I visited a builder of winding and resin-trickling machines for small electric motors. They want a six-axis robot arm to fit into their own lines, complete with a hand, and would take 200 a year. It lifts wound armatures out of trays, offers them to the machine and puts the finished ones back.

- **Workpiece:** steel core 38 mm across and 40 long, on an 8 mm shaft 130 long, about half a kilo. The hand must swap a finished armature for a fresh one in one visit, and must not drop a part if the air fails.
- **Payload:** 6 kg with the hand, its centre up to 50 mm beyond the tool face and 50 mm to the side.
- **Reach:** 846 mm from the base axis to the wrist centre.
- **Speeds, base to tool:** 220, 180, 240, 320, 320 and 400°/s.
- **Travel:** at least 300° in all at the base. With the hand on, the wrist must tilt 90° and the tool turn 180°, each way.
- **Size and mass:** the base stands on a plinth 300 mm wide between machines. Arm and hand together may weigh 55 kg.
- **Mounting:** four M12 bolts on a 190 mm square and two 8 mm pins. Tool face to ISO 9409-1-31.5-4-M5.
- **Supplies:** their cabinet stands apart and drives six 220 V AC servos through one cable with a size 10B hood. Two valves give air at 6 bar through 4 mm hoses.
- **Duty:** two shifts, in dust and the odd splash of resin. The arm must hold its position when power fails.
- **Service:** drives must be adjustable with the arm on its plinth.

We have our own turning, milling, grinding, sheet-metal, welding and assembly shops. Regular suppliers do castings, forgings, extrusions, mouldings, printed plastics, rubber, gears, wiring and finishing.

The designer's answer:

The load cases come first. With the arm stretched level, the 6 kg hangs up to 425 + 401 + √(140² + 50²) = 975 mm from the shoulder axis J2, which makes 6 × 9.81 × 0.975 = 57 N m. The arm's own links bring the total to about 160 N m by my estimate of their masses. The elbow J3 carries about 55 N m. At J4 and J5 the load's lever is √(140² + 50²) = 149 mm, so they see about 9 N m, and J6 sees 6 × 9.81 × 0.05 = 2.9 N m. J1 is vertical and only has to accelerate the arm.

The links follow from the reach. J2 stands 20 mm ahead of J1, the upper arm is 425 long, and the wrist centre lies 400 along the forearm and 30 above the elbow axis. 20 + 425 + √(400² + 30²) = 846 mm.

**Forked joints, and what turns them**

Each big joint could hang on one side of its neighbour, or sit in a fork. The hard case at J2 is sideways: when J1 pulls with its peak of 333 N m, that moment tries to tilt the stretched arm out of the shoulder. On one side, the reducer's bearing would take all of it. In a fork, it becomes a pair of forces between the reducer's crossed rollers and a ball bearing 109 mm away: 333 / 0.109 = 3.1 kN each. I choose forks at J2, J3 and J5, and accept the width.

Strain wave reducers give 50:1 to 120:1 in one short stage and bring their own output bearing. Their ratings against need are:

| Axis | Holding, N m | Rated / peak, N m | Holding power at full speed | Motor |
|---|---|---|---|---|
| J1 | – | 137 / 333 | – | 750 W |
| J2 | 160 | 178 / 459 | 500 W | 750 W |
| J3 | 55 | 87 / 204 | 230 W | 400 W |
| J4 | 9 | 33 / 73 | 50 W | 150 W |
| J5 | 9 | 22 / 54 | 50 W | 100 W |
| J6 | 2.9 | 5.4 / 18 | 20 W | 100 W |

The ratings of J2, J3 and J4 are those of the reducers' high-torque series. The fastest motor is J1's: 220°/s is 36.7 rpm, and × 101 × 36/24 gives 5,560 rpm against 6,000 allowed. With a loaded inertia of about 12.6 kg m², J1's peak torque reaches full speed in 3.84 × 12.6 / 333 = 0.15 s.

Torque leaves each reducer by friction under its hub screws. At J2, sixteen M5 at 6.5 kN on a 100 mm circle hold 16 × 6,500 × 0.15 × 0.05 = 780 N m, against 459. The hub's pilot centres the joint, so a round dowel would fight it. I use a diamond pin, which only clocks the hub.

The ball bearing opposite must not fight the reducer either. At J2 and J3 its inner ring slides on an aluminium journal with 0.08 mm of play. At 30 K warmer, the 130 mm journal outgrows its steel ring by 130 × 11·10⁻⁶ × 30 = 0.04 mm. The ring's bore may be 0.025 mm under size, so it still slides if the journal is at most 0.01 mm over its drawn size.

**Getting the wires past six joints**

A motor on the J1 axis would be simplest, but it blocks the straight way up the axis for a 13 mm harness. So J1 has a hollow reducer, and its motor hangs off the axis under a deck in the drum and drives it by a belt. J4 is built the same way. At J2 and J3 the motors sit on the axis inside the hubs, and the harness winds round the axis as a coil under the far cover. A motor on the J5 axis would take the room of the J6 motor, so it lies across the fork, 102 mm back, with a belt.

J1 turns 165° each way over 280 mm of free harness, or 590°/m. J4 turns 180° over 279 mm, or 645°/m. I allow 690°/m for these thin screened cables. In the free lengths the wires lie loose and greased. Three harnesses, with plugs behind lids in the upper arm and elbow, let each link be wired as it is built.

**Castings, covers and lids**

At 200 a year the six structural links are sand castings in A356, machined on their seats. Weldments would need many formed plates for these hollow shapes, and iron would weigh about 2.7 times as much for the same walls. Casting asks for walls of about 5 mm, 1.5° of draft and 2.5 mm of stock on cut faces. Bending is no problem: a box of the upper arm's least depth and width, 104 × 124 with 5 mm walls, has a modulus of 72,000 mm³, so J2's peak gives 459,000 / 72,000 = 6.4 MPa. A notch may treble that to 19 MPa; sand-cast A356 endures about 50 MPa in fatigue. The lid's opening lies in the middle of a side wall, where it takes only about 1% off.

The black covers are sintered PA12, with 2.5 to 3 mm skins. Between them they have bosses, cable guides and deep curves, and each shape would need a mould of its own. Flanges, stubs, mounts and pulleys are 6061, turned or milled. The tool flange is nickel-plated C45. Lids are laser-cut 1.5 mm steel on 2 mm sponge squeezed to 1.4, and brackets are bent sheet. Motors, reducers, bearings, belts, seals, connector and magnet cylinders are bought.

**A hand that holds without air**

Fingers need room beside each armature in the tray, and suction has no smooth face to seal on. I use two round shoes, 186 mm apart on a crossbar, each with a magnet cylinder. A spring keeps the magnet on its pole and air lifts it off. It holds 60 N, against 0.5 × 9.81 = 4.9 N of weight. Rubber strips in the saddle stop the armature sliding along its shaft: at an assumed friction of 0.7 they hold 60 N, so J6 alone would make it slide at 60 / (0.5 × 0.093) = 1,290 rad/s². The controller's limit must lie lower, as weight and the other axes pull too.

The air hoses run outside. A rotary union would tidy J6 but take some of its 5.4 N m in seal drag, so the hoses wrap round the hand's adapter instead.

**Putting it together and getting back in**

The J1 drive is built on its deck and lowered into the base, and the turret is bolted on. Upper arm and elbow each drop between their cheeks; motor, reducer and flange follow from the sides. The stubs go in last and are tightened after the joint has been swung. Then come the J4 drive, fork, wrist, covers and hand.

The J1 belt is tensioned on the plinth: its clamp screws lie behind a side lid, and a long key reaches the jack screw through the connector's opening. The J4 belt is reached with the collar off, and J5's under the wrist cover.

**Against the brief**

Four changes asked for below are still missing from the model that follows. Those to the stops, of J1 and of J4 and J5, hold up its release; the other two must be in before an arm goes on two shifts.

- Payload: met on rated torque at every axis; J2 has the least margin, about a tenth, and that rests on estimated link masses, to be worked out from the model before release.
- Reach: met, 846 mm. Speeds: met, all motors below 6,000 rpm.
- Base travel: met, 330°. Wrist tilt with the hand: met at ±105°, where the controller must stop it, because the crossbar meets the fork at 110°. Tool turn: met, ±360°.
- Plinth: met, the foot is 236 × 230 mm. The connector must point along the plinth, as its hood ends about 280 mm behind J1, and the shoulder swings wider than the plinth, about 165 mm from J1 against 150; the buyer must say how near the machines stand. Bolts, pins, tool face, cable hood and air: met, with 13.5 mm holes on 190 mm, two 8 mm H7 holes, ISO 9409-1-31.5-4-M5, size 10B and 4 mm hoses.
- Mass: met. I specify 48 kg with hand and armature, against 55 allowed: the pieces come to 47.4 kg, and the wires and hoses to about 0.6 kg. The first one goes on the scales.
- Swapping in one visit, and holding without air: met by the two sprung magnets.
- Holding when power fails: every motor has a spring-applied brake, but its torque isn't shown. J2's must hold 160 / 121 = 1.3 N m at the motor, J3's 55 / 101 = 0.54; to be checked with the maker, then tested under load.
- Dust and splashes: missed at J4. Lids, side covers and joints are gasketed or sealed, but the slits round the collar and neck are not. They need seals; what the seals' drag takes from J4 has to be measured. The mastering holes through the cheeks of J2, J3 and J5, 4 and 3 mm wide, would let dust in under the side covers, so set screws plug them and come out for mastering. I claim no IP number; to be tested.
- Two shifts: reducer life and motor heat have yet to be worked out, from the buyer's cycle; harness life is to be tested, and the air line misses the need. Its J6 loop flexes as on a 9 mm radius where 20 is usual, and the long loop behind the shoulder as on 8 mm at worst, with J1 and J2 both far out. Both loops must be laid anew, with more hose, until neither flexes tighter than 20 mm; whether they then clear the arm and the machines has to be tried over the full travel. Until then the line is a wearing part, and programs should turn J6 as little as they can.
- Adjusting on the plinth: met. Replacing the J1 or J4 belt is slower, as a harness must first come out of its way.
- Volume: the processes suit 200 a year; not costed.

One weakness lies outside the brief: the stops. J1's rubber stop takes the stretched, loaded arm only up to about 40% of full speed, or 0.16 × 93 = 15 J, and less once the spinning rotor and wave generator are counted; after a harder strike the base, the pin and its seat in the turret must be inspected. J1 needs a buffer, lug, pin and pin seat that stop the full 93 J, the energy of those spinning parts and the motor's push as well; a longer buffer may use up part of the 30° of travel beyond the 300° asked. J4 to J6 have only software stops. An overrun would twist J4's harness too far or drive the crossbar into the fork, so J4 needs hard stops within 190° each way, and J5, with this hand, before 110°.

design.py (build123d, millimetres) builds the pieces and their assembly, and ends with product, the parts list, where each made piece names the folder of its shop programs. Its other words: bodies: what moves as one, the first standing still; joins: how the copies of a body hold; joints: a tree, each at 0 in the pose drawn; stops: copies that meet at the end of a range; couples: gears, screws, belts and cables; order: each copy with the way it comes from, and how far; show: about six seconds of the product at work; stands: false if it is held, hung or bolted down; mounted: what a wall, door or bench holds; yearly: how many are made in a year; spec: the ratings, loads, sizes and flows of such a product; drives: what moves each axis; tools: tool points with their payload; harnesses: wires and cables with their ends, holds and runs, cut to length; tolerances: datums, sizes and fits that matter, by piece. Part 1 of 5:

FILE: design.py
"""Six-axis handling arm, 6 kg at 846 mm, with a twin magnet hand for motor armatures."""

import math
from collections import namedtuple
from functools import cache

from build123d import *


def ring(pcd, count, start=0.0, at=(0, 0)):
    """Places evenly spaced on a bolt circle."""
    turns = [math.radians(start + 360 * k / count) for k in range(count)]
    return [(at[0] + pcd / 2 * math.cos(t), at[1] + pcd / 2 * math.sin(t)) for t in turns]


def shifted(places, by):
    return [(x + by[0], y + by[1]) for x, y in places]


def corners(width, height, at=(0, 0)):
    """The four corners of a rectangle."""
    return [(at[0] + i * width / 2, at[1] + j * height / 2) for i, j in ((1, 1), (-1, 1), (-1, -1), (1, -1))]


# ---------------------------------------------------------------- Axes
SHOULDER = (20, 380)  # J2: ahead of J1, above the floor
UPPER_ARM = 425  # J2 to J3
ELBOW_OFFSET = 30  # J3 to J4
FOREARM = 400  # J3 to the wrist centre
WRIST = 90  # wrist centre to the tool face
POSE = dict(J1=-54, J2=-8, J3=35, J4=0, J5=63, J6=25)
TRAVEL = dict(J1=(-165, 165), J2=(-105, 118), J3=(-176, 44), J4=(-180, 180), J5=(-120, 120), J6=(-360, 360))  # the controller's limits; the rubber stops of J1 to J3 lie just beyond

# ---------------------------------------------------------------- Shop sizes
DRAFT = 1.5
WALL = 5  # castings
STOCK = 2.5  # on cast faces that are machined
SKIN, THIN_SKIN = 3, 2.5  # wide flat covers, and those that their depth or curve stiffens
SEAM = 0.5
LEAD = 0.5  # lead-in chamfers
PILOT_PLAY, WIDE_PLAY = 0.04, 0.1  # off a spigot's diameter, in a bored seat and in a wide, milled one
BOND, SLIDE, PRESS, FLOAT = 0.03, 0.03, 0.01, 0.5  # a bearing ring that is bonded, slides or is pressed on; the gap beside one that slides
RUN_PLAY = 0.1  # off a running diameter
JOURNAL_PLAY = 0.08  # off the aluminium journals of J2 and J3, which still slide in their steel rings when 30 K warmer
STUB_PLAY = 0.4  # off their flanges: a stub goes in last and takes its place from the bearing
DATUM = (5, 6)  # reamed with a casting's near seats, for the pins that locate it while the far seats are cut
DOWEL_ZONE, PILOT_ZONE = 0.02, 0.025  # positions of a round dowel's holes, and of a turned pilot that goes in with it
GASKET_T, GASKET, STRIP_T, STRIP = 2, 1.4, 1.5, 1  # sponge gaskets of lids and sponge strips of covers, free and squeezed
TOOLING_SINK = (15, 5)  # drilled
Thread = namedtuple("Thread", "pitch clear head sink")
METRIC = {3: Thread(0.5, 3.4, 5.5, 6.5), 4: Thread(0.7, 4.5, 7, 8), 5: Thread(0.8, 5.5, 8.5, 9.5), 6: Thread(1, 6.6, 10, 11), 8: Thread(1.25, 9, 13, 15),
          10: Thread(1.5, 11, 16, 18), 12: Thread(1.75, 13.5, 18, 20)}
WASHER = {4: (9, 4.3, 0.8), 5: (10, 5.3, 1)}  # ISO 7089: outside, bore, thickness

# ---------------------------------------------------------------- Servos, reducers, bearings and belts
Servo = namedtuple("Servo", "watts frame corner length flange pilot pilot_h pcd screw screws shaft shaft_l key key_l end_screw sockets rear grams")
# Flanges, pilots and shafts are those of the 80, 60 and 40 frames, with DIN 6885 keys; the lengths are estimates for short motors with a brake.
SERVO_750 = Servo(750, 80, 104, 122, 8, 70, 3, 90, 6, 4, 19, 35, 6, 25, 5, 108, True, 2600)
SERVO_400 = Servo(400, 60, 80, 110, 6, 50, 3, 70, 5, 4, 14, 30, 5, 20, 4, 96, True, 1450)
SERVO_150 = Servo(150, 40, 53, 107, 5.5, 30, 2.5, 46, 4, 2, 8, 25, 3, 16, 3, 43, False, 700)
SERVO_100 = SERVO_150._replace(watts=100, length=95, grams=550)
SERVO_REAR = SERVO_100._replace(sockets=90, rear=True)  # for J5, whose plugs stand in the fork's far window
SOCKET_BLOCK = (6, 18, 26)  # on a small servo's side: high, wide, long
REAR_BLOCK, REAR_SOCKETS = (13, 22, 14), 5.5  # beside a servo's encoder cap, so far outside it; its sockets face the rear
SOCKET_PITCH = 12
Reducer = namedtuple("Reducer", "size ratio ring_d ring_l ring_pcd hub_d hub_l hub_pcd ring_screws hub_screws screw dowel cam seal shaft hollow tail grams")
# Hat-type units with the usual diameters and bolt circles of their sizes, ordered with a dowel hole in the hub.
GEAR_1 = Reducer(32, 100, 142, 26, 132, 110, 20, 100, 12, 16, 5, 5, 81, 120, 45, 36, 28, 4250)
GEAR_2 = Reducer(32, 120, 142, 24, 132, 110, 18, 100, 12, 16, 5, 5, 81, 120, 0, 0, 0, 2700)
GEAR_3 = Reducer(25, 100, 110, 20, 102, 85, 14, 77, 12, 16, 4, 4, 62, 93, 0, 0, 0, 1310)
GEAR_4 = Reducer(20, 50, 90, 20, 84, 70, 14, 62, 12, 16, 3, 3, 50, 77, 30, 21, 16.5, 1390)
GEAR_5 = Reducer(17, 100, 80, 16, 74, 60, 12, 54, 12, 16, 3, 3, 42, 67, 10, 0, 10, 800)
GEAR_6 = Reducer(14, 50, 70, 15, 64, 50, 9, 44, 8, 8, 3, 3, 33, 58, 0, 0, 0, 410)
DIAMOND_PLAY, DIAMOND_LAND, DIAMOND_FLANK = 0.04, 0.25, 30  # the head of a hub's dowel: off its diameter, its lands' share of that, its flanks' angle
Diamond = namedtuple("Diamond", "head_l shank shank_l")
DIAMONDS = {5: Diamond(4, 4, 8), 4: Diamond(3, 3, 6), 3: Diamond(3, 2, 5)}  # by the hole in the hub
SEAL_W, CORD, CORD_GROOVE = 4, 1, (1.4, 0.8)
MOTOR_CORD, MOTOR_GROOVE, MOTOR_LAND = 1.5, (2, 1.15), 2  # the O-ring under the flange of a coaxial motor, so far outside its pilot
Bearing = namedtuple("Bearing", "name bore outside width stub_wall grams")
BEARING_2 = Bearing("6826", 130, 165, 18, 5, 800)
BEARING_3 = Bearing("6820", 100, 125, 13, 3.5, 310)
BEARING_5 = Bearing("6810", 50, 65, 7, 3.5, 52)
Pulley = namedtuple("Pulley", "teeth pitch bore width collar_d collar_l")
PULLEY_1_MOTOR = Pulley(24, 5, SERVO_750.shaft, 11, 42, 8)
PULLEY_1 = Pulley(36, 5, GEAR_1.shaft, 11, 61, 7)
PULLEY_4 = Pulley(40, 3, GEAR_4.shaft, 7.2, 41, 1.5)
PULLEY_SMALL = Pulley(20, 3, SERVO_100.shaft, 7.2, 22, 6)
PULLEY_5 = PULLEY_SMALL._replace(collar_l=1.5)
PULLEY_WEB, PULLEY_THREAD, END_WASHER = 3, 8, (12, 3.2, 1)  # on a hollow shaft's end face; in a shaft's end; on the J5 shaft: outside, bore, thickness
# HTD 5M and 3M, ISO 13050: pitch line above the tips; the groove's radius, depth, flare and tip radius; the belt's back and width
HTD = {5: dict(line=0.57, groove=1.6, depth=2.2, flare=6, tip=0.48, back=1.5, width=9), 3: dict(line=0.38, groove=0.95, depth=1.28, flare=8, tip=0.3, back=1.1, width=6)}
TEETH_1, TEETH_4, TEETH_5 = 145, 146.5, 67.5  # where the pulleys' teeth begin
BELT_1, BELT_4, BELT_5 = 54.2, 33, 102  # centre distances of the belts 260-5M, 159-3M and 264-3M

# ---------------------------------------------------------------- Base (X points away from the connector)
DRUM_R, DRUM_WALL, BASE_TOP = 110, 5.5, 214
FOOT, FOOT_H, FOOT_R, FOOT_HOLES, FOOT_HOLE = 230, 17, 18, 190, 13.5
FOOT_SEAT, FOOT_SEAT_D, FOOT_SEATS = 12.5, 86, corners(FOOT + 1, FOOT + 1)  # the corners are faced for M12 washers
FOOT_DOWEL, FOOT_DOWELS = 8, corners(210, 130)[1::2]  # H7, for the pins of the stand
TOOLING_HOLES = [(105, 65), *corners(126, 210)[1:]]
BOTTOM_D, BOTTOM_OPENING, BOTTOM_RECESS, BOTTOM_RIM = 196, 172, 5, 12
BOTTOM_SCREWS = ring(184, 4, 45)
BOX_END, BOX_W, BOX_Z = 186, 146, (53, 150)
BOX_MID = sum(BOX_Z) / 2
BOX_OPENING, BOX_OPENING_Z = (112, 66), 104
PANEL, PANEL_T = (144, 92), 4
PANEL_SCREWS = [*corners(128, 76, (0, BOX_MID)), (39, 65)]  # the second carries the air line's clip, the last takes the earth strap of the cell
HATCH_AT, HATCH, HATCH_OPENING = (-137, BOX_MID), (86, 70), (64, 58)
HATCH_SCREWS = corners(76, 56)
SHEET_T = 1.5
HATCH_Y = BOX_W / 2 - SHEET_T - GASKET
BELT_LID_AT, BELT_LID, BELT_OPENING, BELT_LID_Y = (31, 90), (70, 142), (50, 122), 111  # on the far side, before the J1 belt's screws and the motor's plugs
BELT_LID_SCREWS = [(x, z) for x in (-30.5, 30.5) for z in (-64, 0, 64)]
RIM_SEAL = (200, 212, 6)  # in the base's rim, with its lip on the turret: bore, outside, depth of its seat
LUG, LUG_Z = (128, 30), (186, 230)  # out to, wide; from, to. It rises inside the stop block
STOP, STOP_AT, STOP_ROOF, STOP_SKIRT = (18, 42, 31), (-121, 0), 5, 4  # a rubber cap on the lug; its flanks hang lower than its front
STOP_PIN, STOP_PIN_Z, STOP_PIN_DEPTH = (14, 45), 226, 30
DRUM_SCREW_Z = 172  # for the earth strap of the stand
DECK_D, DECK_Z, DECK_T, DECK_BORE = 206, 164, 12, 50
DECK_SCREWS = [ring(178, 1, a)[0] for a in (45, 90, 135, 225, 270, 315)]
CRADLE_H, CRADLE_T, CRADLE_EAR = 36, 8, (40, 72, 100)  # long, inside, outside
CRADLE_BACK = BELT_1 - SERVO_750.frame / 2 - 1
CRADLE_SCREWS = [(x, z) for x in (22, 38) for z in (12, 23)]  # in the far ear's side
RAIL_X, RAIL_T, RAIL_LUG, TAKE_UP = (-6, 54), 12, (10, 37), 2  # the rail that carries the cradle: its ends, its lug's thickness and reach, the belt's take-up each way
RAIL_SCREWS, JACK_AT = [(x, (CRADLE_EAR[2] + RAIL_T) / 2) for x in (10, 49)], (42, 4.5)  # a long key reaches the jack screw through the connector's opening
HAN_AT, HAN_FLANGE, HAN_BODY, HAN_CUT = (0, 114), (93, 43, 4), (73, 43, 29), (65, 35)  # size 10B housing
HAN_SCREWS = corners(83, 32, HAN_AT)
HAN_GASKET = (97, 47, 1.5)
HAN_INSERT, LEVER_PIVOT, LEVER_PIN = 14, (17, 15), (22, 37)
HOOD_L, CONDUIT_D, CONDUIT_L, GLAND_D, GLAND_L, GLAND_THREAD = 56, 32, 70, 40, 26, 32
EARTH_AT, EARTH_WASHER, EARTH_FACE = (-74, 22), (8, 4.3, 0.5), (16, 2)
BOARD, BOARD_R, BOARD_T, STANDOFF, STANDOFF_D = (60, 54), 2, 1.6, 8, 4.2
BOARD_SCREWS = corners(52, 46)
CELL_AT = (0, -10)
CELL_PEGS = corners(46.5, 12, CELL_AT)[1::2]  # of the AA holder
CABINET_PINS = ["+24V_IN", "+5V_IN", *["GND"] * 6, *(f"BRAKE{n}" for n in range(1, 7)), "SCREEN"]  # each amplifier has its own 0 V
ENCODER_PINS = ["+5V", "GND", "VBAT", "SCREEN"] * 6
BRAKE_PINS = [net for n in range(1, 7) for net in ("+24V", f"BRAKE{n}")]

# ---------------------------------------------------------------- Turret
TURRET_Z, TURRET_EDGE = (216, 265), 16
TURRET_FLOOR, TURRET_PAD = 225, 236  # the floor thickens from the wall to the hub
TURRET_GAP, TURRET_SIDE, CHEEK_R, CHEEK_FLARE = 64, 90, 95, 3
CHEEK_LEG = ((-59, 238), (59, 238), (68, 296), (-74, 335))  # bottom left, bottom right, waist, back
CHEEK_SPREAD = 20  # of the leg, toward the drum
COVER_FOOT, COVER_CROWN, COVER_TAPER = 250, 110, 18
CROWN_ROWS = ((COVER_FOOT - 1, 0, 110), (280, 5, 160), (310, 12, 330), (340, 18, 600), *((z, SHOULDER[0], 800) for z in (380, 430, 480)))  # z, x of the ridge, radius
NEAR_CROWN, FAR_CROWN = (COVER_CROWN,) * 7, (COVER_CROWN, 128, *(133,) * 5)  # y of these ridges; the far cover holds the harness's coil
LID_D, LID_OPENING, LID_Z = 126, 112, 266  # the lid stands on a rim, so that liquid runs off
LID_SCREWS = ring(119, 4, 45)
TURRET_WINDOW = (8, 254.5, 44, 37, 70, 99)  # x, z, wide, high, from y, to y
TURRET_EARTH_AT = (-24, 284)
SHOULDER_LEG_SCREWS = [(-56, 303), (54, 283)]
# Flanges and stubs in the cheeks: outside, bolt circle, screw, cheek bore, seat, outer face, reducer's seat, motor's seat, link's side, cap, mastering hole's angle
Trunnion = namedtuple("Trunnion", "d pcd screw bore seat face gear motor side cap zero")
TRUNNION_2 = Trunnion(172, 159, 5, 146, 80, TURRET_SIDE, 46, 34, 62, 8, 60)
TRUNNION_3 = Trunnion(132, 121, 4, 113, 70, 78, 42, 32, 56, 7, 90)
GREASE_PLUG = 12  # in a flange's middle, over the screw in the motor's shaft
DRAIN_PLUG = 6  # beside it: the outlet, opened while grease is pumped in
SHOULDER_RIM_SCREWS = [ring(TRUNNION_2.pcd, 1, a)[0] for a in (0, 90, 180)]
SHOULDER_COVER_SCREWS, SHOULDER_COVER_SEAT = shifted(SHOULDER_RIM_SCREWS, SHOULDER) + SHOULDER_LEG_SCREWS, 5

# ---------------------------------------------------------------- Upper arm (Z runs from J2 to J3)
HUB_R, ELBOW_R, ARM_EDGE = 95, 72, 10
ARM_FRONT_R, ARM_BACK_R = 500, 1240  # hollow edges
ARM_WIDE, ARM_SWELL = 96, (125, 305)  # half width at the elbow; where it grows
ARM_GAP, ARM_CROTCH, ELBOW_COVER_END = 58, 324, 313
ARM_WINDOW = (-6, 308, 48, 44, 64, 90)  # x, z, wide, high, from y, to y
ARM_TOOLING_HOLES = [(-34, 348), (22, 348)]
ELBOW_RIM_SCREWS = [ring(TRUNNION_3.pcd, 1, a)[0] for a in (0, 60, 120, 180)]
ELBOW_LEG_SCREWS = [(-54, 337), (38, 337)]
ELBOW_COVER_SCREWS, ELBOW_COVER_SEAT = shifted(ELBOW_RIM_SCREWS, (0, UPPER_ARM)) + ELBOW_LEG_SCREWS, 14
FAR_ELBOW, FAR_ELBOW_SLOPE = 117, 45  # the far cover holds the harness's coil
ARM_LID_AT, ARM_LID_SLANT, ARM_LID, ARM_OPENING = (-12, 79, 204), 13, (68, 144), (48, 124)  # on the far side, over the plugs between two harnesses
ARM_LID_SCREWS = [(x, y) for x in (-29.5, 29.5) for y in (-65, 0, 65)]
ARM_RIBS, ARM_RIB, ARM_RIB_Y = (156, 206, 256), (6, 14), 34  # cast across the arm behind that lid; they carry ties, plugs and earth screw
ARM_TIES, ARM_EARTH_AT = [(ARM_LID_AT[0], z) for z in ARM_RIBS[::2]], (3, ARM_RIBS[1])
ARM_EARTH_BOSS = (9, 20)  # the middle rib under its earth screw: thick, long

# ---------------------------------------------------------------- Elbow housing and J4 (X runs along the forearm from J3)
HOUSING_R, HOUSING_HUMP, HOUSING_END, HOUSING_H, HOUSING_EDGE = 75, 8, 135, 122, 10
MOUNT, MOUNT_D, MOUNT_SEAT, MOUNT_POCKET = (102, 110, 10), 96, 166, 157
MOUNT_SCREWS = corners(84, 92)
MOUNT_DOWELS = [(y, -51) for y in (-22, 22)]
MOTOR_PLATE, MOTOR_PLATE_T, MOTOR_PLATE_SCREWS, SLOT = (66, 42), 5, (56, 26), 2
ROLL_PLATE_SCREWS, BELT_WINDOW = corners(*MOTOR_PLATE_SCREWS)[:2], 8  # a screw plug shuts the window
BELT_WINDOW_AT = (BELT_4 / 2, TEETH_4 + PULLEY_4.width / 2 - HOUSING_END)
SERVICE_AT, SERVICE, SERVICE_OPENING, SERVICE_Y = (97, 38), (44, 78), (34, 56), 51.5
SERVICE_SCREWS = corners(30, 68)
ELBOW_EARTH_AT, ELBOW_EARTH_Y = (92, 19), 30  # on a lug behind the service lid
NECK_X, NECK_D = 198, 108
COLLAR_SCREWS, COLLAR_SEAT = [(161.5, y) for y in (-11, 11)], 52
NECK_ROWS = ((199.5, 108, 108, 53), (212, 109, 109, 47), (223, 114, 111, 33), (231, 123, 112.5, 18), (237, 132, 113, 7))  # x, wide, high, corner
NECK_SCREWS, NECK_PAD, NECK_SEAT = [(231, y) for y in (-16, 16)], 49, 52

# ---------------------------------------------------------------- Fork and wrist
FORK_ROOT, FORK_ROOT_D, FORK_WEB = 196, 84, 206
FORK_START, FORK_H, FORK_TIP_R, FORK_SIDE, FORK_GAP, FORK_CROTCH = 245, 116, 50, 66, 44, 326
FORK_OPENING, FORK_PLATE = 72, (78, 96)
FORK_PLATE_SEAT = FORK_CROTCH - 2  # sunk, so that the nose ring clears the plate at both ends of J5
FORK_PLATE_SCREWS = corners(50, 82)
FORK_POCKET, FORK_MOTOR_SEAT, FORK_CABLE_FLOOR = (305, 94, 78), 54, 52  # x, long, high
WRIST_COVER_START, WRIST_COVER_CREASE, WRIST_COVER_H, WRIST_COVER_LIP, WRIST_COVER_SEAT = 252.5, 297, 17, 5, 6
WRIST_COVER_SCREWS = [(x, s * z) for x, z in ((268, 49), (356, 44.5)) for s in (-1, 1)]
FAR_WRIST_COVER_H = 36  # room for the wide bend of the J6 leads
FORK_EARTH_AT, FORK_EARTH_Y, FORK_DATUMS = (340, 27), 57, [(359, z) for z in (-30, 30)]
WRIST_EARTH_AT = (-8, 15)
WRIST_STUB_D, WRIST_STUB_PCD, WRIST_STUB_SEAT, WRIST_STUB_BORE = 84, 75, 60, 66
NOSE_D, NOSE_END, NOSE_BORE, WRIST_TOP, WRIST_SIDE, WRIST_BARREL = 84, 64, 57, 60, 42.5, 76
WRIST_WEB, NOSE_PLATE_T, NOSE_RING_H, NOSE_BOSS = 32, 6, 9, 70
NOSE_RIM = NOSE_END + NOSE_RING_H - SEAL_W
NOSE_STEP, NOSE_CORD_R = 2, 27.5  # the J6 reducer stands out of the nose as the pilot of the nose ring; the O-ring between them
NOSE_FACE = NOSE_END - NOSE_STEP
NOSE_SKIRT = NOSE_STEP - 0.3  # the nose ring's skirt ends short of the housing, so that the ring seats on the reducer and its O-ring alone
NOSE_PCD = 77
NOSE_SCREWS = ring(NOSE_PCD, 6)
NOSE_CAP, NOSE_CAP_AT = (24, 7, 2.5), (0, -56.5)
TOOL_D = 58
ISO_PILOT, ISO_RECESS, ISO_DEPTH, ISO_PCD, ISO_DOWEL = 40, 20, 6, 31.5, 5  # ISO 9409-1-31.5-4-M5
TOOL_SCREWS, TOOL_DOWEL = ring(ISO_PCD, 4, 45), ring(ISO_PCD, 1, 90)

# ---------------------------------------------------------------- Hand (Z = 0 is the tool face)
ADAPTER_D, ADAPTER_H = 60, 16
AIR_CORD, WAY_D, VENT_D, FACE_SEAL = 1.5, 3, 2, (9, 1.2)
PORT, ELBOW_STEM, ELBOW_SOCKET = 5, 9, 13
BAR, BAR_NOSE, BAR_SINKS = (236, 48, 16), 13, (9, 3.5)
SPACER_D, SPACER_H = 44, 9
SHOE_D, SHOE_H, SHOE_X, SADDLE_DEPTH = 46, 34, 93, 10
SHOE_SCREWS = ring(38, 4, 45)
LINER_T, LINER_L, LINER_ARC, POLE_GAP = 1, 28, (34, 58), 0.1  # a strip on each flank of the saddle, from and to these angles
BAR_OUTLETS, BAR_PORTS = ([(side * SHOE_X, level) for side in (-1, 1)] for level in (0, BAR[2] / 2))  # underneath and in the back face
BAR_TIE, HOSE_SLANT = (-48, BAR[2] / 2), 50  # on the back face
CYLINDER_D, CYLINDER_H, POLE_D, FEED_D, PISTON_H, STROKE = 30, 30, 20, 8, 10, 5
ARMATURE_D, ARMATURE_L, ARMATURE_SHAFT = 38, 40, (8, 130)
ARMATURE_Z = SHOE_H - SADDLE_DEPTH + ARMATURE_D / 2  # its axis, from a shoe's back

# ---------------------------------------------------------------- Cable guides
# length: behind the hub's face; post: where the harness is tied, aside from the axis and before that face
Sleeve = namedtuple("Sleeve", "d bore length head head_l flange flange_t post")
SLEEVE_1, SLEEVE_4 = Sleeve(33, 28, 83, 70, 6, 78, 3, (29, 25)), Sleeve(18.5, 15, 64, 44, 5, 49, 2, (4, 45))
SLEEVE_PLAY = 0.4  # between its flange and the hub, which must seat on metal
BUNDLE = {1: 13, 2: 12, 3: 10.6, 4: 7.8, 5: 5.8}  # the harness as it comes to each joint
TIE_SLOT = (5.5, 2.5)
BRACKET_W, BRACKET_T, BRACKET_FOOT, BRACKET_BEND = 20, 2.5, 17.5, 10
BRACKET_SCREWS = [(12.5, y) for y in (-5, 5)]
Bracket = namedtuple("Bracket", "at height tongue")  # the leg's distance from the axis, the tongue's height and length
BRACKET_1, BRACKET_2, BRACKET_3 = Bracket(44, 145, 20), Bracket(42, 135, 0), Bracket(32, 124, 0)
FLAG, FLAG_TIES = (29, 46), ((13, 3), (-6, 30))  # the head of those without a tongue; the ties on it, aside and below its top
LEG_TIE = 66  # a third tie, inside the bearing, keeps the harness off the stub
COIL_FLOOR, COIL_FLOOR_ARC = (2, 8), (25, 235)  # thickness and depth of its skirt; from and to these angles from the motor's sockets
COIL_POST, COIL_ANGLE, COIL_GUIDE = 22, 285, 7  # the fixed end of a coil is clipped on a spacer on the stub; the cover's guide ring lies so far inside the stub's screws
COIL_GAP = (-45, 10)  # the ring is open between these angles from the clip
COIL_SADDLE = (33, 120, 18, 4)  # the first turn of the J2 coil hangs on it, so that its slack falls freely: radius, angle, height above the stub, root
P_CLIP, CLIP_REACH, HOSE_REACH = (10, 1), 12, 22  # a P-clip's band; from its screw to the harness, and to the air line
ROLL_STRAP, ROLL_STRAP_Y, ROLL_STRAP_Z, ROLL_STRAP_HEAD = (168, 16, 44), 20, 8.5, (14, 12)  # long, wide, foot; beside and above J4; its head reaches toward the axis
ROLL_STRAP_SCREWS, ROLL_STRAP_TIES = [(x, 0) for x in (29, 38)], (38, 105, 160)  # along its outer edge: the plugs, and two ties
# The wrist's bracket reaches round the J6 motor and stands beside the J5 axis: toe, leg and tongue on X; jog and tip on Z
WRIST_BRACKET_X, WRIST_BRACKET_Z, WRIST_BRACKET_W, WRIST_BRACKET_SLANT = (-12, 21.5, 3), (60, 84), 14, 50
WRIST_BRACKET_SCREWS = [(x, 0) for x in (-7, 1)]
TIE_MOUNT = (14, 9, 5)
HOSE_D, CLIP_H, CLIP_POST = 8, 14, 4.5
CLIP_ARM, CLIP_ARM_X, CLIP_HOUSING, CLIP_FORK = (67, UPPER_ARM + 25), 70.5, (127, 62), (249, 42)
CLIP_NOSE = (0, -NOSE_PCD / 2)  # on the far side of the nose ring: the hoses cross J5 and J6 in a loop each

# ---------------------------------------------------------------- Buffers and mastering holes
BUFFER, BUFFER_Y, BUFFER_PAD = (30, 12, 3), 38, 10  # across, high, under the screw's head; to each side; the wall under it
ARM_BUFFERS = [(-46, y) for y in (-BUFFER_Y, BUFFER_Y)]  # J3 backward
# J2 meets a crescent of 34 cm3 either way, J3 a block of 33 cm3 forward, each with its whole face and within a degree beyond the controller's limit.
SHOULDER_PAD, SHOULDER_PAD_H, SHOULDER_PAD_SLOPE = (65, 94, 106), 7, 9  # radii and width; height at its outer edge
SHOULDER_PAD_SCREWS = [(70, y) for y in (-BUFFER_Y, BUFFER_Y)]
ELBOW_PAD, ELBOW_PAD_X, ELBOW_PAD_ANGLE = (20, 96, 18), 106, 45
ELBOW_PAD_SCREWS = [(0, y) for y in (-BUFFER_Y, BUFFER_Y)]
ARM_STRIKE, STRIKE_WALL = (50, 120), 11  # the arm's edges are thicker where they meet the pads
# At a joint's zero a pin passes the reamed holes of both its links; on J4 and J6, a gauge of two parallel pins.
MASTER_PIN, WRIST_MASTER_PIN, MASTER_DEPTH = 4, 3, 4.5
MASTER_PLUG, WRIST_MASTER_PLUG = 6, 4  # set screws that shut the holes through the cheeks; with them out, the pins pass their threads
ZERO_1, ZERO_4, ZERO_5, ZERO_6 = (-8, 222), (153, 203), 44.5, 11

# ---------------------------------------------------------------- Faces of the reducers' hubs
HUB_FACE_1 = DECK_Z + DECK_T + GEAR_1.ring_l + GEAR_1.hub_l
HUB_FACE_4 = MOUNT_SEAT + GEAR_4.ring_l + GEAR_4.hub_l
HUB_FACE_5 = FORK_SIDE - GEAR_5.ring_l - GEAR_5.hub_l
HUB_FACE_6 = NOSE_END + GEAR_6.hub_l

AT_BASE = Rot(0, 0, -POSE["J1"])
AT_SHOULDER = Pos(SHOULDER[0], 0, SHOULDER[1])
AT_ARM = AT_SHOULDER * Rot(0, POSE["J2"], 0)
AT_J3 = AT_ARM * Pos(0, 0, UPPER_ARM)
AT_ELBOW = AT_J3 * Rot(0, POSE["J3"], 0)
AT_J4 = AT_ELBOW * Pos(0, 0, ELBOW_OFFSET)
AT_FORK = AT_J4 * Rot(POSE["J4"], 0, 0)
AT_J5 = AT_FORK * Pos(FOREARM, 0, 0)
AT_WRIST = AT_J5 * Rot(0, POSE["J5"] - 90, 0)
AT_NOSE = AT_WRIST * Pos(0, 0, -NOSE_END) * Rot(180, 0, 0)
AT_TOOL = AT_WRIST * Pos(0, 0, -WRIST) * Rot(180, 0, 0) * Rot(0, 0, POSE["J6"])
ELBOW_PAD_SEAT = Pos(0, 0, UPPER_ARM) * Rot(0, ELBOW_PAD_ANGLE, 0) * Pos(ELBOW_PAD_X, 0, ELBOW_OFFSET - HOUSING_H / 2 - ELBOW_PAD[2])  # both on the upper arm
ARM_LID_SEAT = Pos(ARM_LID_AT) * Rot(-90 - ARM_LID_SLANT, 0, 0)

# ---------------------------------------------------------------- Features
# A face is named by the way it looks ("+Z", "-Y") and by its level along that way. Places on it are given on the two other axes.
WAYS = {sign + axis: Vector(*[(1 if sign == "+" else -1) * (axis == other) for other in "XYZ"]) for sign in "+-" for axis in "XYZ"}
SHEETS = {"X": Plane.YZ, "Y": Plane.XZ, "Z": Plane.XY}
SIDES = ("-Y", "+Y")
BELOW, ABOVE = (Align.CENTER, Align.CENTER, Align.MAX), (Align.CENTER, Align.CENTER, Align.MIN)
FEATURES = []  # the machined features of the pieces built so far, in their order


def sheet(way, level):
    return Plane(WAYS[way] * level, SHEETS[way[1]].x_dir, SHEETS[way[1]].z_dir)


def seats(way, level, places=((0, 0),)):
    """Locations on a face, each with Z pointing out of it."""
    flat = sheet(way, level)
    return [Plane(flat.from_local_coords(tuple(p)), flat.x_dir, WAYS[way]).location for p in places]


def seat(way, level, place=(0, 0)):
    return seats(way, level, [place])[0]


def rounded(width, height, radius, at=(0, 0)):
    with BuildSketch() as outline:
        with Locations(at):
            RectangleRounded(width, height, radius)
    return outline.sketch


def oval(length, width):
    with BuildSketch() as outline:
        SlotOverall(length, width)
    return outline.sketch


def disc(d, *places):
    with BuildSketch() as outline:
        with Locations(*places or [(0, 0)]):
            Circle(d / 2)
    return outline.sketch


def prism(outline, way, start, end, taper=0):
    """An outline carried along a way from one level to another."""
    with BuildPart() as solid:
        extrude(sheet(way, start) * outline, abs(end - start), dir=WAYS[way] * math.copysign(1, end - start))
        if taper:
            walls = [f for f in solid.faces() if abs(f.normal_at().dot(WAYS[way])) < 0.5]
            draft(walls, Plane(WAYS[way] * start, z_dir=WAYS[way] * math.copysign(1, end - start)), taper)
    return solid.part


def drafted(outline, half, edge=0):
    """A side view carried to both sides of the parting at Y = 0, with draft."""
    with BuildPart() as solid:
        add([prism(outline, way, 0, half, DRAFT) for way in SIDES])
        if edge:
            ends = solid.faces().filter_by(Plane.XZ)
            fillet(ends.edges(), edge)
    return solid.part


def turned(profile, axis=Axis.Z, blend=0):
    """A solid of revolution from (radius, level) corners."""
    with BuildPart() as solid:
        with BuildSketch(Plane.XZ) as section:
            Polygon(*[p if axis == Axis.Z else p[::-1] for p in profile], align=None)
            if blend:
                fillet([v for v in section.vertices() if (v.X if axis == Axis.Z else v.Y) > 1], blend)
        revolve(axis=axis)
    return solid.part


def lathe(profile, lead=LEAD):
    """A turned blank about Z. The corners run anticlockwise in (radius, level); the outer ones are chamfered."""
    points = []
    for a, b, c in zip(profile[-1:] + profile[:-1], profile, profile[1:] + profile[:1]):
        before, here, after = Vector(a), Vector(b), Vector(c)
        u, v = (here - before).normalized(), (after - here).normalized()
        if b[0] > 0 and u.cross(v).Z > 0.99:
            size = min(lead, 0.3 * (here - before).length, 0.3 * (after - here).length)
            points += [tuple(here - u * size)[:2], tuple(here + v * size)[:2]]
        else:
            points.append(b)
    FEATURES.append(dict(kind="lathe", profile=points))
    add(turned(points))


def slab(outline, low, high):
    """A blank of even thickness along Z."""
    FEATURES.append(dict(kind="slab", outline=outline, low=low, high=high))
    add(prism(outline, "+Z", low, high))


def pocket(name, way, top, floor, outline):
    FEATURES.append(dict(kind="pocket", name=name, way=way, top=top, floor=floor, outline=outline))
    add(prism(outline, way, floor, top), mode=Mode.SUBTRACT)


def facing(name, way, top, floor, width, height, at=(0, 0)):
    FEATURES.append(dict(kind="face", name=name, way=way, top=top, floor=floor, size=(width, height), at=at))
    add(prism(rounded(width, height, 1, at), way, floor, top), mode=Mode.SUBTRACT)


def bore(name, way, top, floor, d, at=(0, 0), cored=0, mouth=None):
    """A round seat. cored: the diameter that is open already; mouth: the level of the lead-in, if it is a fit."""
    FEATURES.append(dict(kind="bore", name=name, way=way, top=top, floor=floor, d=d, at=at, cored=cored, mouth=mouth))
    wall = [(d / 2, top)] if mouth is None else [(d / 2, mouth - LEAD), (d / 2 + LEAD, mouth)]
    add(seat(way, 0, at) * turned([(0, floor), (d / 2, floor), *wall, (0, wall[-1][1])]), mode=Mode.SUBTRACT)


def back_face(name, way, top, floor, d, through):
    """A round face behind a wall, cut through a bore in that wall."""
    FEATURES.append(dict(kind="back", name=name, way=way, top=top, floor=floor, d=d, through=through))
    add(prism(disc(d), way, floor, top), mode=Mode.SUBTRACT)


def drilled(name, way, top, places, d, depth, sink=None, tap=None, ream=False, through=True):
    """Holes. sink: a counterbore's diameter and depth; tap: a thread's size and depth."""
    FEATURES.append(dict(kind="holes", name=name, way=way, top=top, places=list(places), d=d, depth=depth, sink=sink, tap=tap, ream=ream, through=through))
    wide, deep = sink or tap or (d, depth)
    steps = [(wide / 2, -depth)] if deep >= depth else [(d / 2, -depth), (d / 2, -deep), (wide / 2, -deep)]
    tool = turned([(0, -depth), *steps, (wide / 2, 0), (0, 0)])
    add([at * tool for at in seats(way, top, places)], mode=Mode.SUBTRACT)


def tapped(name, way, top, places, size, depth, through=False):
    pitch = METRIC[size].pitch
    drilled(name, way, top, places, round(size - pitch + 0.01, 1), depth if through else depth + 3 * pitch, tap=(size, depth), through=through)


def cleared(name, way, top, places, size, depth, sunk=0):
    drilled(name, way, top, places, METRIC[size].clear, depth, sink=(METRIC[size].sink, sunk) if sunk else None)


def tooling(way, top, places, depth, stock=STOCK):
    """Holes for the screws that hold a casting on the mill, their heads sunk under the face that is cut."""
    d, (sink, sunk) = METRIC[6].clear, TOOLING_SINK
    drilled("tooling holes", way, top + stock, places, d, stock + depth + STOCK, sink=(sink, stock + sunk))
    with Locations(*seats(way, top - sunk, places)):
        Cone(d / 2, sink / 2, 0.3 * (sink - d), align=BELOW, mode=Mode.SUBTRACT)


def doweled(way, top, places, d, depth, through=True):
    drilled("dowels", way, top, places, d, depth, ream=True, through=through)


def datum_holes(top, places, wall=0):
    drilled("datum holes", "-Y", top, places, DATUM[0], wall or DATUM[1], ream=True, through=bool(wall))


def earth_seat(floor, at, depth, through=False):
    """A bare spot face with an M4 thread."""
    drilled("earth face", "+Y", floor + EARTH_FACE[1], [at], *EARTH_FACE, sink=EARTH_FACE, through=False)
    tapped("earth screw", "+Y", floor, [at], 4, depth, through)


def slant_tapped(face, places, size, depth):
    """Tapped through a wall under a slanted face."""
    spots = [face * Pos(p) for p in places]
    FEATURES.append(dict(kind="slant", spots=spots, size=size, depth=depth))
    with Locations(*spots):
        Cylinder(size / 2, depth, align=BELOW, mode=Mode.SUBTRACT)


def motor_cord_radius(servo):
    return servo.pilot / 2 + MOTOR_LAND + MOTOR_CORD / 2


def motor_groove(way, top, servo):
    (wide, deep), radius = MOTOR_GROOVE, motor_cord_radius(servo)
    FEATURES.append(dict(kind="cord", name="O-ring groove", way=way, top=top, floor=top - deep, radius=radius, width=wide))
    add(seat(way, top) * turned(corners(wide, 2 * deep, (radius, 0))), mode=Mode.SUBTRACT)


def corner_faces(name, way, top, floor, d, places):
    """Faces behind a plate, cut from its edge by a disc that stops at these places."""
    FEATURES.append(dict(kind="behind", name=name, way=way, top=top, floor=floor, d=d, places=places))
    add(prism(disc(d, *places), way, floor, top), mode=Mode.SUBTRACT)


def mastering(way, top, place, d, wall=0):
    """A reamed hole for the mastering pin: blind, or through a wall."""
    drilled("mastering hole", way, top, [place], d, wall or MASTER_DEPTH, ream=True, through=bool(wall))


def ring_holes(gear, at=(0, 0)):
    return ring(gear.ring_pcd, gear.ring_screws, 0 if gear.shaft else 180 / gear.ring_screws, at)


def hub_holes(gear):
    return ring(gear.hub_pcd, gear.hub_screws, 180 / gear.hub_screws)


def hub_dowel(gear):
    return ring(gear.hub_pcd, 1)


def drain_hole(gear):
    return [(0, 1.5 * DRAIN_PLUG - gear.cam / 2)]


def pulley_holes(gear):
    """M3, in the end face of a reducer's input shaft."""
    return ring((gear.shaft + gear.hollow) / 2, 6) if gear.hollow else [(0, 0)]


def motor_holes(servo, at=(0, 0)):
    return ring(servo.pcd, servo.screws, 45, at)


def wall_tooling_holes(gear, way, up):
    """Two to a side, in the wall that carries a coaxial drive; they miss the cable bracket, which is on Z (up) or on X."""
    return ring(0.8 * gear.ring_pcd, 2, (0 if way == "+Y" else 70) + (0 if up else 90))


def wall_datums(gear, up):
    return ring(0.8 * gear.ring_pcd, 2, 110 if up else 20)


def cheek_datums(trunnion, at):
    return ring(trunnion.pcd, 2, 0, at)


def trunnion_holes(trunnion, way, at=(0, 0)):
    return ring(trunnion.pcd, 12 if way == "-Y" else 6, 15, at)


def zero_hole(trunnion, at=(0, 0)):
    return ring(trunnion.pcd, 1, trunnion.zero, at)[0]


def bracket_holes(bracket, up):
    """The screws in a cable bracket's foot, on Z (up) or on X."""
    return [p[::-1] if up else p for p in shifted(BRACKET_SCREWS, (bracket.at, 0))]


def cheek_seats(trunnion, at, inner):
    """The seats of a flange and a stub in the two cheeks of a fork."""
    for way in SIDES:
        bore("cheek bore", way, trunnion.face, inner - 1, trunnion.bore, at, trunnion.bore - 10)
        bore("flange seat", way, trunnion.face, trunnion.seat, trunnion.d, at, trunnion.bore, trunnion.face)
        tapped("flange screws", way, trunnion.seat, trunnion_holes(trunnion, way, at), trunnion.screw, 2 * trunnion.screw)
    mastering("-Y", trunnion.seat, zero_hole(trunnion, at), MASTER_PIN, trunnion.seat - inner)
    datum_holes(trunnion.seat, cheek_datums(trunnion, at))


def hollow_hub_seat(way, face, hub, back, gear, sleeve, cored):
    """Where a link bolts to the hub of a hollow reducer, with the cable sleeve trapped between them."""
    bore("hub seat", way, face, hub, gear.hub_d, cored=cored, mouth=face)
    bore("sleeve seat", way, hub, hub - sleeve.flange_t, sleeve.flange + 0.5, cored=cored)
    bore("sleeve bore", way, hub - sleeve.flange_t, back - STOCK - 1, sleeve.head, cored=cored)
    back_face("face for the screw heads", way, back, back - 4, gear.hub_d + 1, sleeve.head)
    cleared("hub screws", way, hub, hub_holes(gear), gear.screw, hub - back)
    doweled(way, hub, hub_dowel(gear), DIAMONDS[gear.dowel].shank, hub - back)


def drive_seats(trunnion, gear, servo, bearing, bracket, up):
    """The seats of a coaxial drive in a link's hub: reducer on the near side, motor and bearing from the far side."""
    for way, level in (("-Y", trunnion.gear), ("+Y", -trunnion.motor)):
        tooling(way, level, wall_tooling_holes(gear, way, up), trunnion.gear - trunnion.motor)
    bore("reducer seat", "-Y", trunnion.side, trunnion.gear, gear.ring_d, cored=servo.pilot - 10, mouth=trunnion.side)
    tapped("reducer screws", "-Y", trunnion.gear, ring_holes(gear), gear.screw, trunnion.gear - trunnion.motor, True)
    bore("bearing seat", "+Y", trunnion.side, trunnion.side - bearing.width, bearing.outside + BOND, cored=bearing.outside - 16, mouth=trunnion.side)
    bore("motor seat", "+Y", STOCK - trunnion.motor, -trunnion.motor, gear.ring_d, cored=servo.pilot - 10)
    bore("motor pilot", "-Y", trunnion.gear, trunnion.motor - STOCK - 1, servo.pilot, cored=servo.pilot - 10, mouth=trunnion.gear)
    tapped("motor screws", "-Y", trunnion.gear, motor_holes(servo), servo.screw, trunnion.gear - trunnion.motor, True)
    tapped("cable bracket screws", "-Y", trunnion.gear, bracket_holes(bracket, up), 4, trunnion.gear - trunnion.motor, True)
    mastering("-Y", trunnion.side, zero_hole(trunnion), MASTER_PIN)
    datum_holes(trunnion.gear, wall_datums(gear, up), trunnion.gear - trunnion.motor)
    motor_groove("+Y", -trunnion.motor, servo)


def drive_core(room, trunnion, gear, servo, bearing):
    """A link's room, less the wall that carries a coaxial drive and the ring round its bearing, with the prints through both."""
    with BuildPart() as core:
        add(room)
        add(prism(disc(gear.ring_d + 12), "-Y", trunnion.motor - STOCK, trunnion.side), mode=Mode.SUBTRACT)
        add(prism(disc(12, zero_hole(trunnion)), "-Y", trunnion.side - 2 * WALL, trunnion.side), mode=Mode.SUBTRACT)
        add(prism(disc(bearing.outside + 18), "+Y", trunnion.side - bearing.width - WALL, trunnion.side), mode=Mode.SUBTRACT)
        add(prism(disc(servo.pilot - 2 * STOCK), "-Y", 0, trunnion.side))
        add(prism(disc(gear.ring_d - 2 * STOCK), "-Y", trunnion.gear + STOCK, trunnion.side + 25, 2))
        add(prism(disc(bearing.outside - 8), "+Y", trunnion.side - bearing.width - 2 * WALL, trunnion.side + 25, 2))
    return core.part

# ---------------------------------------------------------------- Base
@cache
def base_form():
    """The base as cast: its outer body, and its core with the prints."""
    inside = DRUM_R - DRUM_WALL
    box_h = BOX_Z[1] - BOX_Z[0]
    with BuildPart() as outer:
        add(prism(disc(2 * DRUM_R), "+Z", 1, BASE_TOP + 10))
        add(drafted(rounded(300, 2 * (BASE_TOP + 2 * STOCK), 1), FOOT / 2), mode=Mode.INTERSECT)
        foot = drafted(rounded(FOOT + 6, FOOT_H + 2 * STOCK, 3.5, (0, FOOT_H / 2 - STOCK)), FOOT / 2)
        add(foot & prism(disc(FOOT_HOLES * math.sqrt(2) + 2 * FOOT_R), "+Z", -10, 30))
        add(drafted(rounded(130, box_h, 7, (65 - BOX_END - STOCK - 1.5, BOX_MID)), BOX_W / 2, 3))
        drum = outer.faces().filter_by(GeomType.CYLINDER).filter_by(lambda f: f.radius == DRUM_R)
        fillet([e for e in drum.edges() if max(v.Z for v in e.vertices()) < LUG_Z[0]], 3)
        add(drafted(rounded(30, LUG_Z[1] - LUG_Z[0] + STOCK, 2, (15 - LUG[0], (sum(LUG_Z) + STOCK) / 2)), LUG[1] / 2))
        add(prism(rounded(HATCH[0] + 3, HATCH[1] + 3, 6.5, HATCH_AT), "-Y", BOX_W / 2 + 0.5, HATCH_Y, 10), mode=Mode.SUBTRACT)
        add(prism(rounded(BELT_LID[0] + 3, BELT_LID[1] + 3, 6.5, BELT_LID_AT), "+Y", 70, BELT_LID_Y, DRAFT))
    with BuildPart() as core:
        band = DECK_D / 2 - 1.5
        add(turned([(0, -30), (BOTTOM_OPENING / 2, -30), (BOTTOM_OPENING / 2, BOTTOM_RIM), (inside - 4, BOTTOM_RIM), (inside, BOTTOM_RIM + 4), (inside, DECK_Z - 12),
                    (band, DECK_Z - 4), (band, DECK_Z + DECK_T), (inside, DECK_Z + DECK_T + 6), (inside, BASE_TOP + 35), (0, BASE_TOP + 35)]))
        add(drafted(rounded(300, BASE_TOP + 60, 1, (0, BASE_TOP / 2 + 2)), FOOT / 2), mode=Mode.INTERSECT)
        with BuildSketch(Plane.XY.offset(DECK_Z - 14)):
            for x, y in DECK_SCREWS:
                SlotCenterPoint((1.15 * x, 1.15 * y), (x, y), 17)
        extrude(amount=14 + STOCK, mode=Mode.SUBTRACT)
        add(prism(rounded(BOX_W - 2 * WALL - 6, box_h - 2 * WALL - 4, 6, (0, BOX_MID)), "-X", 60, BOX_END - 10))
        add(drafted(rounded(60, BOX_OPENING[1], 4, (-BOX_END, BOX_OPENING_Z)), BOX_OPENING[0] / 2))
        add(prism(rounded(HATCH_OPENING[0] + 1, HATCH_OPENING[1] + 1, 4, HATCH_AT), "-Y", 60, BOX_W / 2 + 15, 2))
        add(prism(rounded(BELT_OPENING[0] + 2, BELT_OPENING[1] + 2, 6, BELT_LID_AT), "+Y", 80, BELT_LID_Y + 15, 2))
    return outer.part, core.part


def make_base():
    outer, core = base_form()
    with BuildPart() as base:
        add(outer)
        add(core, mode=Mode.SUBTRACT)
        tooling("-Z", 0, TOOLING_HOLES, FOOT_H, STOCK + 1)
        facing("foot", "-Z", 2 * STOCK + 1, 0, FOOT + 8, FOOT + 8)
        bore("bottom plate recess", "-Z", 0, -BOTTOM_RECESS, BOTTOM_D + 1, cored=BOTTOM_OPENING - 4)
        tapped("bottom plate screws", "-Z", -BOTTOM_RECESS, BOTTOM_SCREWS, 3, BOTTOM_RIM - BOTTOM_RECESS, True)
        drilled("foot bolts", "-Z", 0, corners(FOOT_HOLES, FOOT_HOLES), FOOT_HOLE, FOOT_H)
        doweled("-Z", 0, FOOT_DOWELS, FOOT_DOWEL, FOOT_H)
        corner_faces("bolt seats", "-Z", -FOOT_SEAT, -FOOT_SEAT - 5, FOOT_SEAT_D, FOOT_SEATS)
        bore("rim", "+Z", LUG_Z[1] + STOCK + 1, BASE_TOP, 2 * DRUM_R + 4, cored=DECK_D - 4)
        bore("seal seat", "+Z", BASE_TOP, BASE_TOP - RIM_SEAL[2], RIM_SEAL[1], cored=DECK_D - 4, mouth=BASE_TOP)
        bore("deck seat", "+Z", DECK_Z + DECK_T + 6, DECK_Z, DECK_D, cored=156)
        tapped("deck screws", "+Z", DECK_Z, DECK_SCREWS, 6, 14, True)
        pocket("top of the lug", "+Z", LUG_Z[1] + STOCK + 1, LUG_Z[1], rounded(30, 50, 11, STOP_AT))
        tapped("stop block screw", "+Z", LUG_Z[1], [STOP_AT], 5, 9.5)
        mastering("-X", LUG[0], ZERO_1, MASTER_PIN, LUG[0] - DRUM_R)
        pocket("connector face", "+Z", BOX_Z[1] + 1, BOX_Z[0] - 1, rounded(24, BOX_W + 30, 11, (-BOX_END - 12, 0)))
        tapped("connector plate screws", "-X", BOX_END, [(-y, z) for y, z in PANEL_SCREWS], 4, 10, True)
        tapped("hatch screws", "-Y", HATCH_Y, shifted(HATCH_SCREWS, HATCH_AT), 3, 7, True)
        tapped("drum screw", "-Y", DRUM_R, [(0, DRUM_SCREW_Z)], 4, DRUM_R - DECK_D / 2 + 0.5, True)
        tapped("belt lid screws", "+Y", BELT_LID_Y, shifted(BELT_LID_SCREWS, BELT_LID_AT), 3, 9)
    return base.part


# ---------------------------------------------------------------- Turret
def keyhole(inset=0.0, spread=0.0, longer=0.0):
    """Side view of a turret cheek: a disc round J2 on a leg, which may be longer by a part of itself."""
    left, right, waist, back = CHEEK_LEG
    radius = CHEEK_R - inset
    back = (back[0] + inset - spread / 4, back[1])
    reach = Vector(back) - Vector(SHOULDER)
    touch = Vector(SHOULDER) + reach.normalized().rotate(Axis.Z, -math.degrees(math.acos(radius / reach.length))) * radius
    join = Vector(SHOULDER) + (Vector(waist[0] + spread / 2, waist[1]) - Vector(SHOULDER)).normalized() * radius
    heel, toe = Vector(left[0] + inset - spread, left[1]), Vector(right[0] - inset + spread, right[1])
    with BuildSketch() as outline:
        with BuildLine():
            Polyline(touch, back, heel + (heel - Vector(back)) * longer, toe + (toe - join) * longer, join)
            ThreePointArc(join, (SHOULDER[0], SHOULDER[1] + radius), touch)
        make_face()
        fillet(outline.vertices().sort_by_distance(join)[0], 30 + inset)
        fillet(outline.vertices().sort_by_distance(back)[0], 200 - inset)
    return outline.sketch


@cache
def turret_form():
    low, high = TURRET_Z
    inside = DRUM_R - DRUM_WALL - 1
    x, z, wide, tall, near, far = TURRET_WINDOW
    with BuildPart() as outer:
        add(prism(disc(2 * DRUM_R), "+Z", low - 10, high))
        fillet(outer.edges().sort_by(Axis.Z)[-1], TURRET_EDGE)
        add(drafted(rounded(300, 200, 1, (0, low - 2 * STOCK + 100)), DRUM_R + 5), mode=Mode.INTERSECT)
        for way in SIDES:
            loft([sheet(way, TURRET_GAP - 2) * keyhole(-CHEEK_FLARE, CHEEK_SPREAD), sheet(way, TURRET_SIDE + STOCK) * keyhole(0.5)], ruled=True)
        add(prism(disc(LID_D + 1), "+Z", high - WALL, LID_Z))
    with BuildPart() as core:
        pad = TURRET_PAD + STOCK
        add(turned([(0, pad), (GEAR_1.hub_d / 2 + 3, pad), (inside, TURRET_FLOOR), (inside, high - DRUM_WALL), (0, high - DRUM_WALL)], blend=10))
        add(prism(disc(STOP_PIN[0] + 2 * WALL, (0, STOP_PIN_Z)), "+X", DRUM_R - STOP_PIN_DEPTH - 2 * WALL, DRUM_R), mode=Mode.SUBTRACT)
        add(prism(disc(SLEEVE_1.head - 2 * STOCK), "+Z", low - 20, TURRET_PAD + 5))
        add(prism(disc(GEAR_1.hub_d - 2 * STOCK), "+Z", low - 2 * STOCK - 1, HUB_FACE_1 - STOCK) & outer.part)
        add(drafted(rounded(72, 24, 3, (0, low - 26)), 36))
        add(prism(rounded(wide, tall, 8, (x, z)), "+Y", near, far, 2))
        add(drafted(rounded(270, 240, 5, (10, high + 118.2)), TURRET_GAP))
        add(drafted(disc(TRUNNION_2.bore - 2, SHOULDER), TURRET_SIDE + 15))
        add(prism((disc(2 * SHOULDER_PAD[1]) - disc(LID_D)) & rounded(2 * DRUM_R, SHOULDER_PAD[2] + 2, 1), "+Z", high - BUFFER_PAD, high), mode=Mode.SUBTRACT)
        for side in (-1, 1):  # a rib under each stop pad
            add(prism(rounded(40, WALL + 1, 2, (side * (DRUM_R - 20), 0)), "+Z", TURRET_FLOOR, high - WALL), mode=Mode.SUBTRACT)
        add(prism(disc(LID_D + 1), "+Z", high - WALL, LID_Z), mode=Mode.SUBTRACT)
        add(prism(disc(LID_OPENING), "+Z", high - 15, high + 5))
    return outer.part, core.part


def make_turret():
    outer, core = turret_form()
    low, high = TURRET_Z
    with BuildPart() as turret:
        add(outer)
        add(core, mode=Mode.SUBTRACT)
        facing("underside", "-Z", 2 * STOCK + 1 - low, -low, 2 * DRUM_R + 4, 2 * DRUM_R + 4)
        hollow_hub_seat("-Z", -low, -HUB_FACE_1, -TURRET_PAD, GEAR_1, SLEEVE_1, SLEEVE_1.head - 8)
        for way in SIDES:
            pocket("cover face", way, DRUM_R + 1, TURRET_SIDE + STOCK, rounded(170, 30, 11, (0, COVER_FOOT + 15)))
            pocket("cover face", way, TURRET_SIDE + STOCK + 1, TURRET_SIDE, rounded(230, 240, 11, (15, COVER_FOOT + 120)))
            tapped("cover screws", way, TURRET_SIDE, SHOULDER_LEG_SCREWS, 4, 9)
        cheek_seats(TRUNNION_2, SHOULDER, TURRET_GAP)
        tapped("earth screw", "+Y", TURRET_SIDE, [TURRET_EARTH_AT], 4, 11)
        tapped("lid screws", "+Z", LID_Z, LID_SCREWS, 3, LID_Z - high + DRUM_WALL, True)
        tapped("stop pad screws", "+Z", high, [(side * x, y) for side in (-1, 1) for x, y in SHOULDER_PAD_SCREWS], 4, BUFFER_PAD, True)
        bore("flat for the stop pin", "+X", DRUM_R + 1, DRUM_R - 1, STOP_PIN[0] + 2, (0, STOP_PIN_Z))
        drilled("stop pin", "+X", DRUM_R - 1, [(0, STOP_PIN_Z)], STOP_PIN[0], STOP_PIN_DEPTH + 1, ream=True, through=False)
        mastering("-X", DRUM_R, ZERO_1, MASTER_PIN)
    return turret.part


def pad_screws(places):
    """The heads lie deeper in a rubber pad than it is ever squeezed."""
    cover_screws("+Z", 0, places, 4, BUFFER[2])


def make_shoulder_pad():
    """Of 80 Shore A. Squeezed by a third, before the castings meet, it has taken about 50 J: the loaded arm at full speed."""
    inside, outside, wide = SHOULDER_PAD
    with BuildPart() as pad:
        with BuildSketch() as crescent:
            Circle(outside)
            Circle(inside, mode=Mode.SUBTRACT)
            Rectangle(outside + 1, wide, align=(Align.MIN, Align.CENTER), mode=Mode.INTERSECT)
            fillet([v for v in crescent.vertices() if abs(v.Y) > 1], 4)
        extrude(amount=3 * SHOULDER_PAD_H)
        split(bisect_by=Plane(Pos(outside, 0, SHOULDER_PAD_H) * Rot(0, SHOULDER_PAD_SLOPE, 0)), keep=Keep.BOTTOM)
        pad_screws(SHOULDER_PAD_SCREWS)
    return pad.part


def crown(inset, depths):
    """All that lies behind the face of a shoulder cover: the drum's curve below, nearly flat above."""
    with BuildPart() as solid:
        for (z, ridge, radius), depth in zip(CROWN_ROWS, depths):
            with BuildSketch(Plane.XY.offset(z)):
                with BuildLine():
                    ends = [(x, radius - depth - math.sqrt((radius - inset) ** 2 - (x - ridge) ** 2)) for x in (ridge - 100, ridge + 100)]
                    ThreePointArc(ends[0], (ridge, inset - depth), ends[1])
                    Polyline(ends[1], (ends[1][0], 0), (ends[0][0], 0), ends[0])
                make_face()
        loft()
    return solid.part


def cover_screws(way, face, places, size, seat_h):
    """Clearance holes and counterbores for the screws of a cover that lies on a face."""
    with Locations(*seats(way, face + seat_h, places)):
        Cylinder(METRIC[size].clear / 2, 2 * seat_h + 2, mode=Mode.SUBTRACT)
        Cylinder(METRIC[size].sink / 2, 60, align=ABOVE, mode=Mode.SUBTRACT)


# A cover's outside and inside, both of which run on past the face and the step that it lies against
Shell = namedtuple("Shell", "outer inner way face step")


def clear_of(shell, gap):
    """All that stands so far off a cover's face and step."""
    return prism(rounded(1000, 300, 1, (0, shell.step + gap + 150)), shell.way, shell.face + gap, shell.face + 60)


def sealed_cover(shell, places, size, boss, seat_h, *ribs):
    """Its rim stands off for a sponge strip. It bears on the feet of its bosses, which set the squeeze."""
    with BuildPart() as room:
        add(shell.inner)
        for outline in (disc(boss, *places), *ribs):
            add(prism(outline, shell.way, shell.face - 5, shell.face + 60), mode=Mode.SUBTRACT)
    with BuildPart() as cover:
        add(shell.outer)
        add(clear_of(shell, STRIP), mode=Mode.INTERSECT)
        add(room.part, mode=Mode.SUBTRACT)
        add(prism(disc(METRIC[size].sink, *places), shell.way, shell.face, shell.face + STRIP))
        cover_screws(shell.way, shell.face, places, size, seat_h)
    return cover.part


def cover_strip(shell):
    """Sponge strip, stuck all round a cover's rim."""
    with BuildPart() as strip:
        add(shell.outer)
        add(clear_of(shell, STRIP - STRIP_T), mode=Mode.INTERSECT)
        add(clear_of(shell, STRIP), mode=Mode.SUBTRACT)
        add(shell.inner, mode=Mode.SUBTRACT)
        add(prism(rounded(1000, 4, 1, (0, shell.step - 2)), shell.way, shell.face - 2, shell.face), mode=Mode.SUBTRACT)  # where it is bent into the step
    return strip.part


def coil_guide(trunnion, at):
    """A smooth ring in a far cover, open at the clip, that keeps the harness's coil off the bosses."""
    inside = trunnion.pcd / 2 - COIL_GUIDE
    with BuildSketch() as guide:
        with Locations(at):
            Circle(inside + 2)
            Circle(inside, mode=Mode.SUBTRACT)
        Polygon(at, *[ring(2 * trunnion.pcd, 1, COIL_ANGLE + side, at)[0] for side in COIL_GAP], align=None, mode=Mode.SUBTRACT)
    return guide.sketch


def shoulder_shell(depths, skin):
    with BuildSketch() as inside:
        add(keyhole(-4, longer=0.2))
        offset(amount=-skin / math.cos(math.radians(COVER_TAPER)), kind=Kind.INTERSECTION)
    with BuildPart() as inner:
        add(prism(inside.sketch, "-Y", TURRET_SIDE - 15, depths[-1] + 2, COVER_TAPER))
        add(crown(skin, depths), mode=Mode.INTERSECT)
    with BuildPart() as outer:
        add(prism(keyhole(-4), "-Y", TURRET_SIDE - 15, depths[-1] + 2, COVER_TAPER))
        add(crown(0, depths), mode=Mode.INTERSECT)
        face = max(outer.faces().filter_by(GeomType.BSPLINE), key=lambda f: f.area)
        fillet([e for e in face.edges() if e.center().Z > COVER_FOOT], 3)
    return Shell(outer.part, inner.part, "-Y", TURRET_SIDE, COVER_FOOT)


def make_shoulder_cover():
    return sealed_cover(shoulder_shell(NEAR_CROWN, SKIN), SHOULDER_COVER_SCREWS, 4, 15, SHOULDER_COVER_SEAT)


def make_far_shoulder_cover():
    radius, arc, above, root = COIL_SADDLE
    low, high = TURRET_SIDE + above, FAR_CROWN[-1] - THIN_SKIN / 2
    with BuildPart() as saddle:
        with BuildSketch(Plane.XZ.rotated((0, 0, 90 - arc / 2))):
            Polygon((radius - 2, low), (radius, low), (radius, high - root), (radius + root, high), (radius - 2, high), align=None)
        revolve(axis=Axis.Z, revolution_arc=arc)
    with BuildPart() as cover:
        add(sealed_cover(shoulder_shell(FAR_CROWN, THIN_SKIN), SHOULDER_COVER_SCREWS, 4, 13, SHOULDER_COVER_SEAT, coil_guide(TRUNNION_2, SHOULDER)))
        add(seat("-Y", 0, SHOULDER) * saddle.part)
    return mirror(cover.part, Plane.XZ)


def far_shoulder_strip():
    return mirror(cover_strip(shoulder_shell(FAR_CROWN, THIN_SKIN)), Plane.XZ)


# ---------------------------------------------------------------- Upper arm
def arm_outline(inset):
    """Side view of the upper arm: two discs joined by hollow arcs."""
    low, high = Vector(0, 0), Vector(0, UPPER_ARM)
    edges = []
    for side, radius in ((1, ARM_FRONT_R), (-1, ARM_BACK_R)):
        z = ((radius + HUB_R) ** 2 - (radius + ELBOW_R) ** 2 + UPPER_ARM**2) / (2 * UPPER_ARM)
        centre = Vector(side * math.sqrt((radius + HUB_R) ** 2 - z**2), z)
        edges.append([centre + (toward - centre).normalized() * (radius + inset) for toward in (low, Vector(0, z), high)])
    front, back = edges
    with BuildSketch() as outline:
        with BuildLine():
            ThreePointArc(*front)
            ThreePointArc(front[2], (0, UPPER_ARM + ELBOW_R - inset), back[2])
            ThreePointArc(*back[::-1])
            ThreePointArc(back[0], (0, inset - HUB_R), front[0])
        make_face()
    return outline.sketch
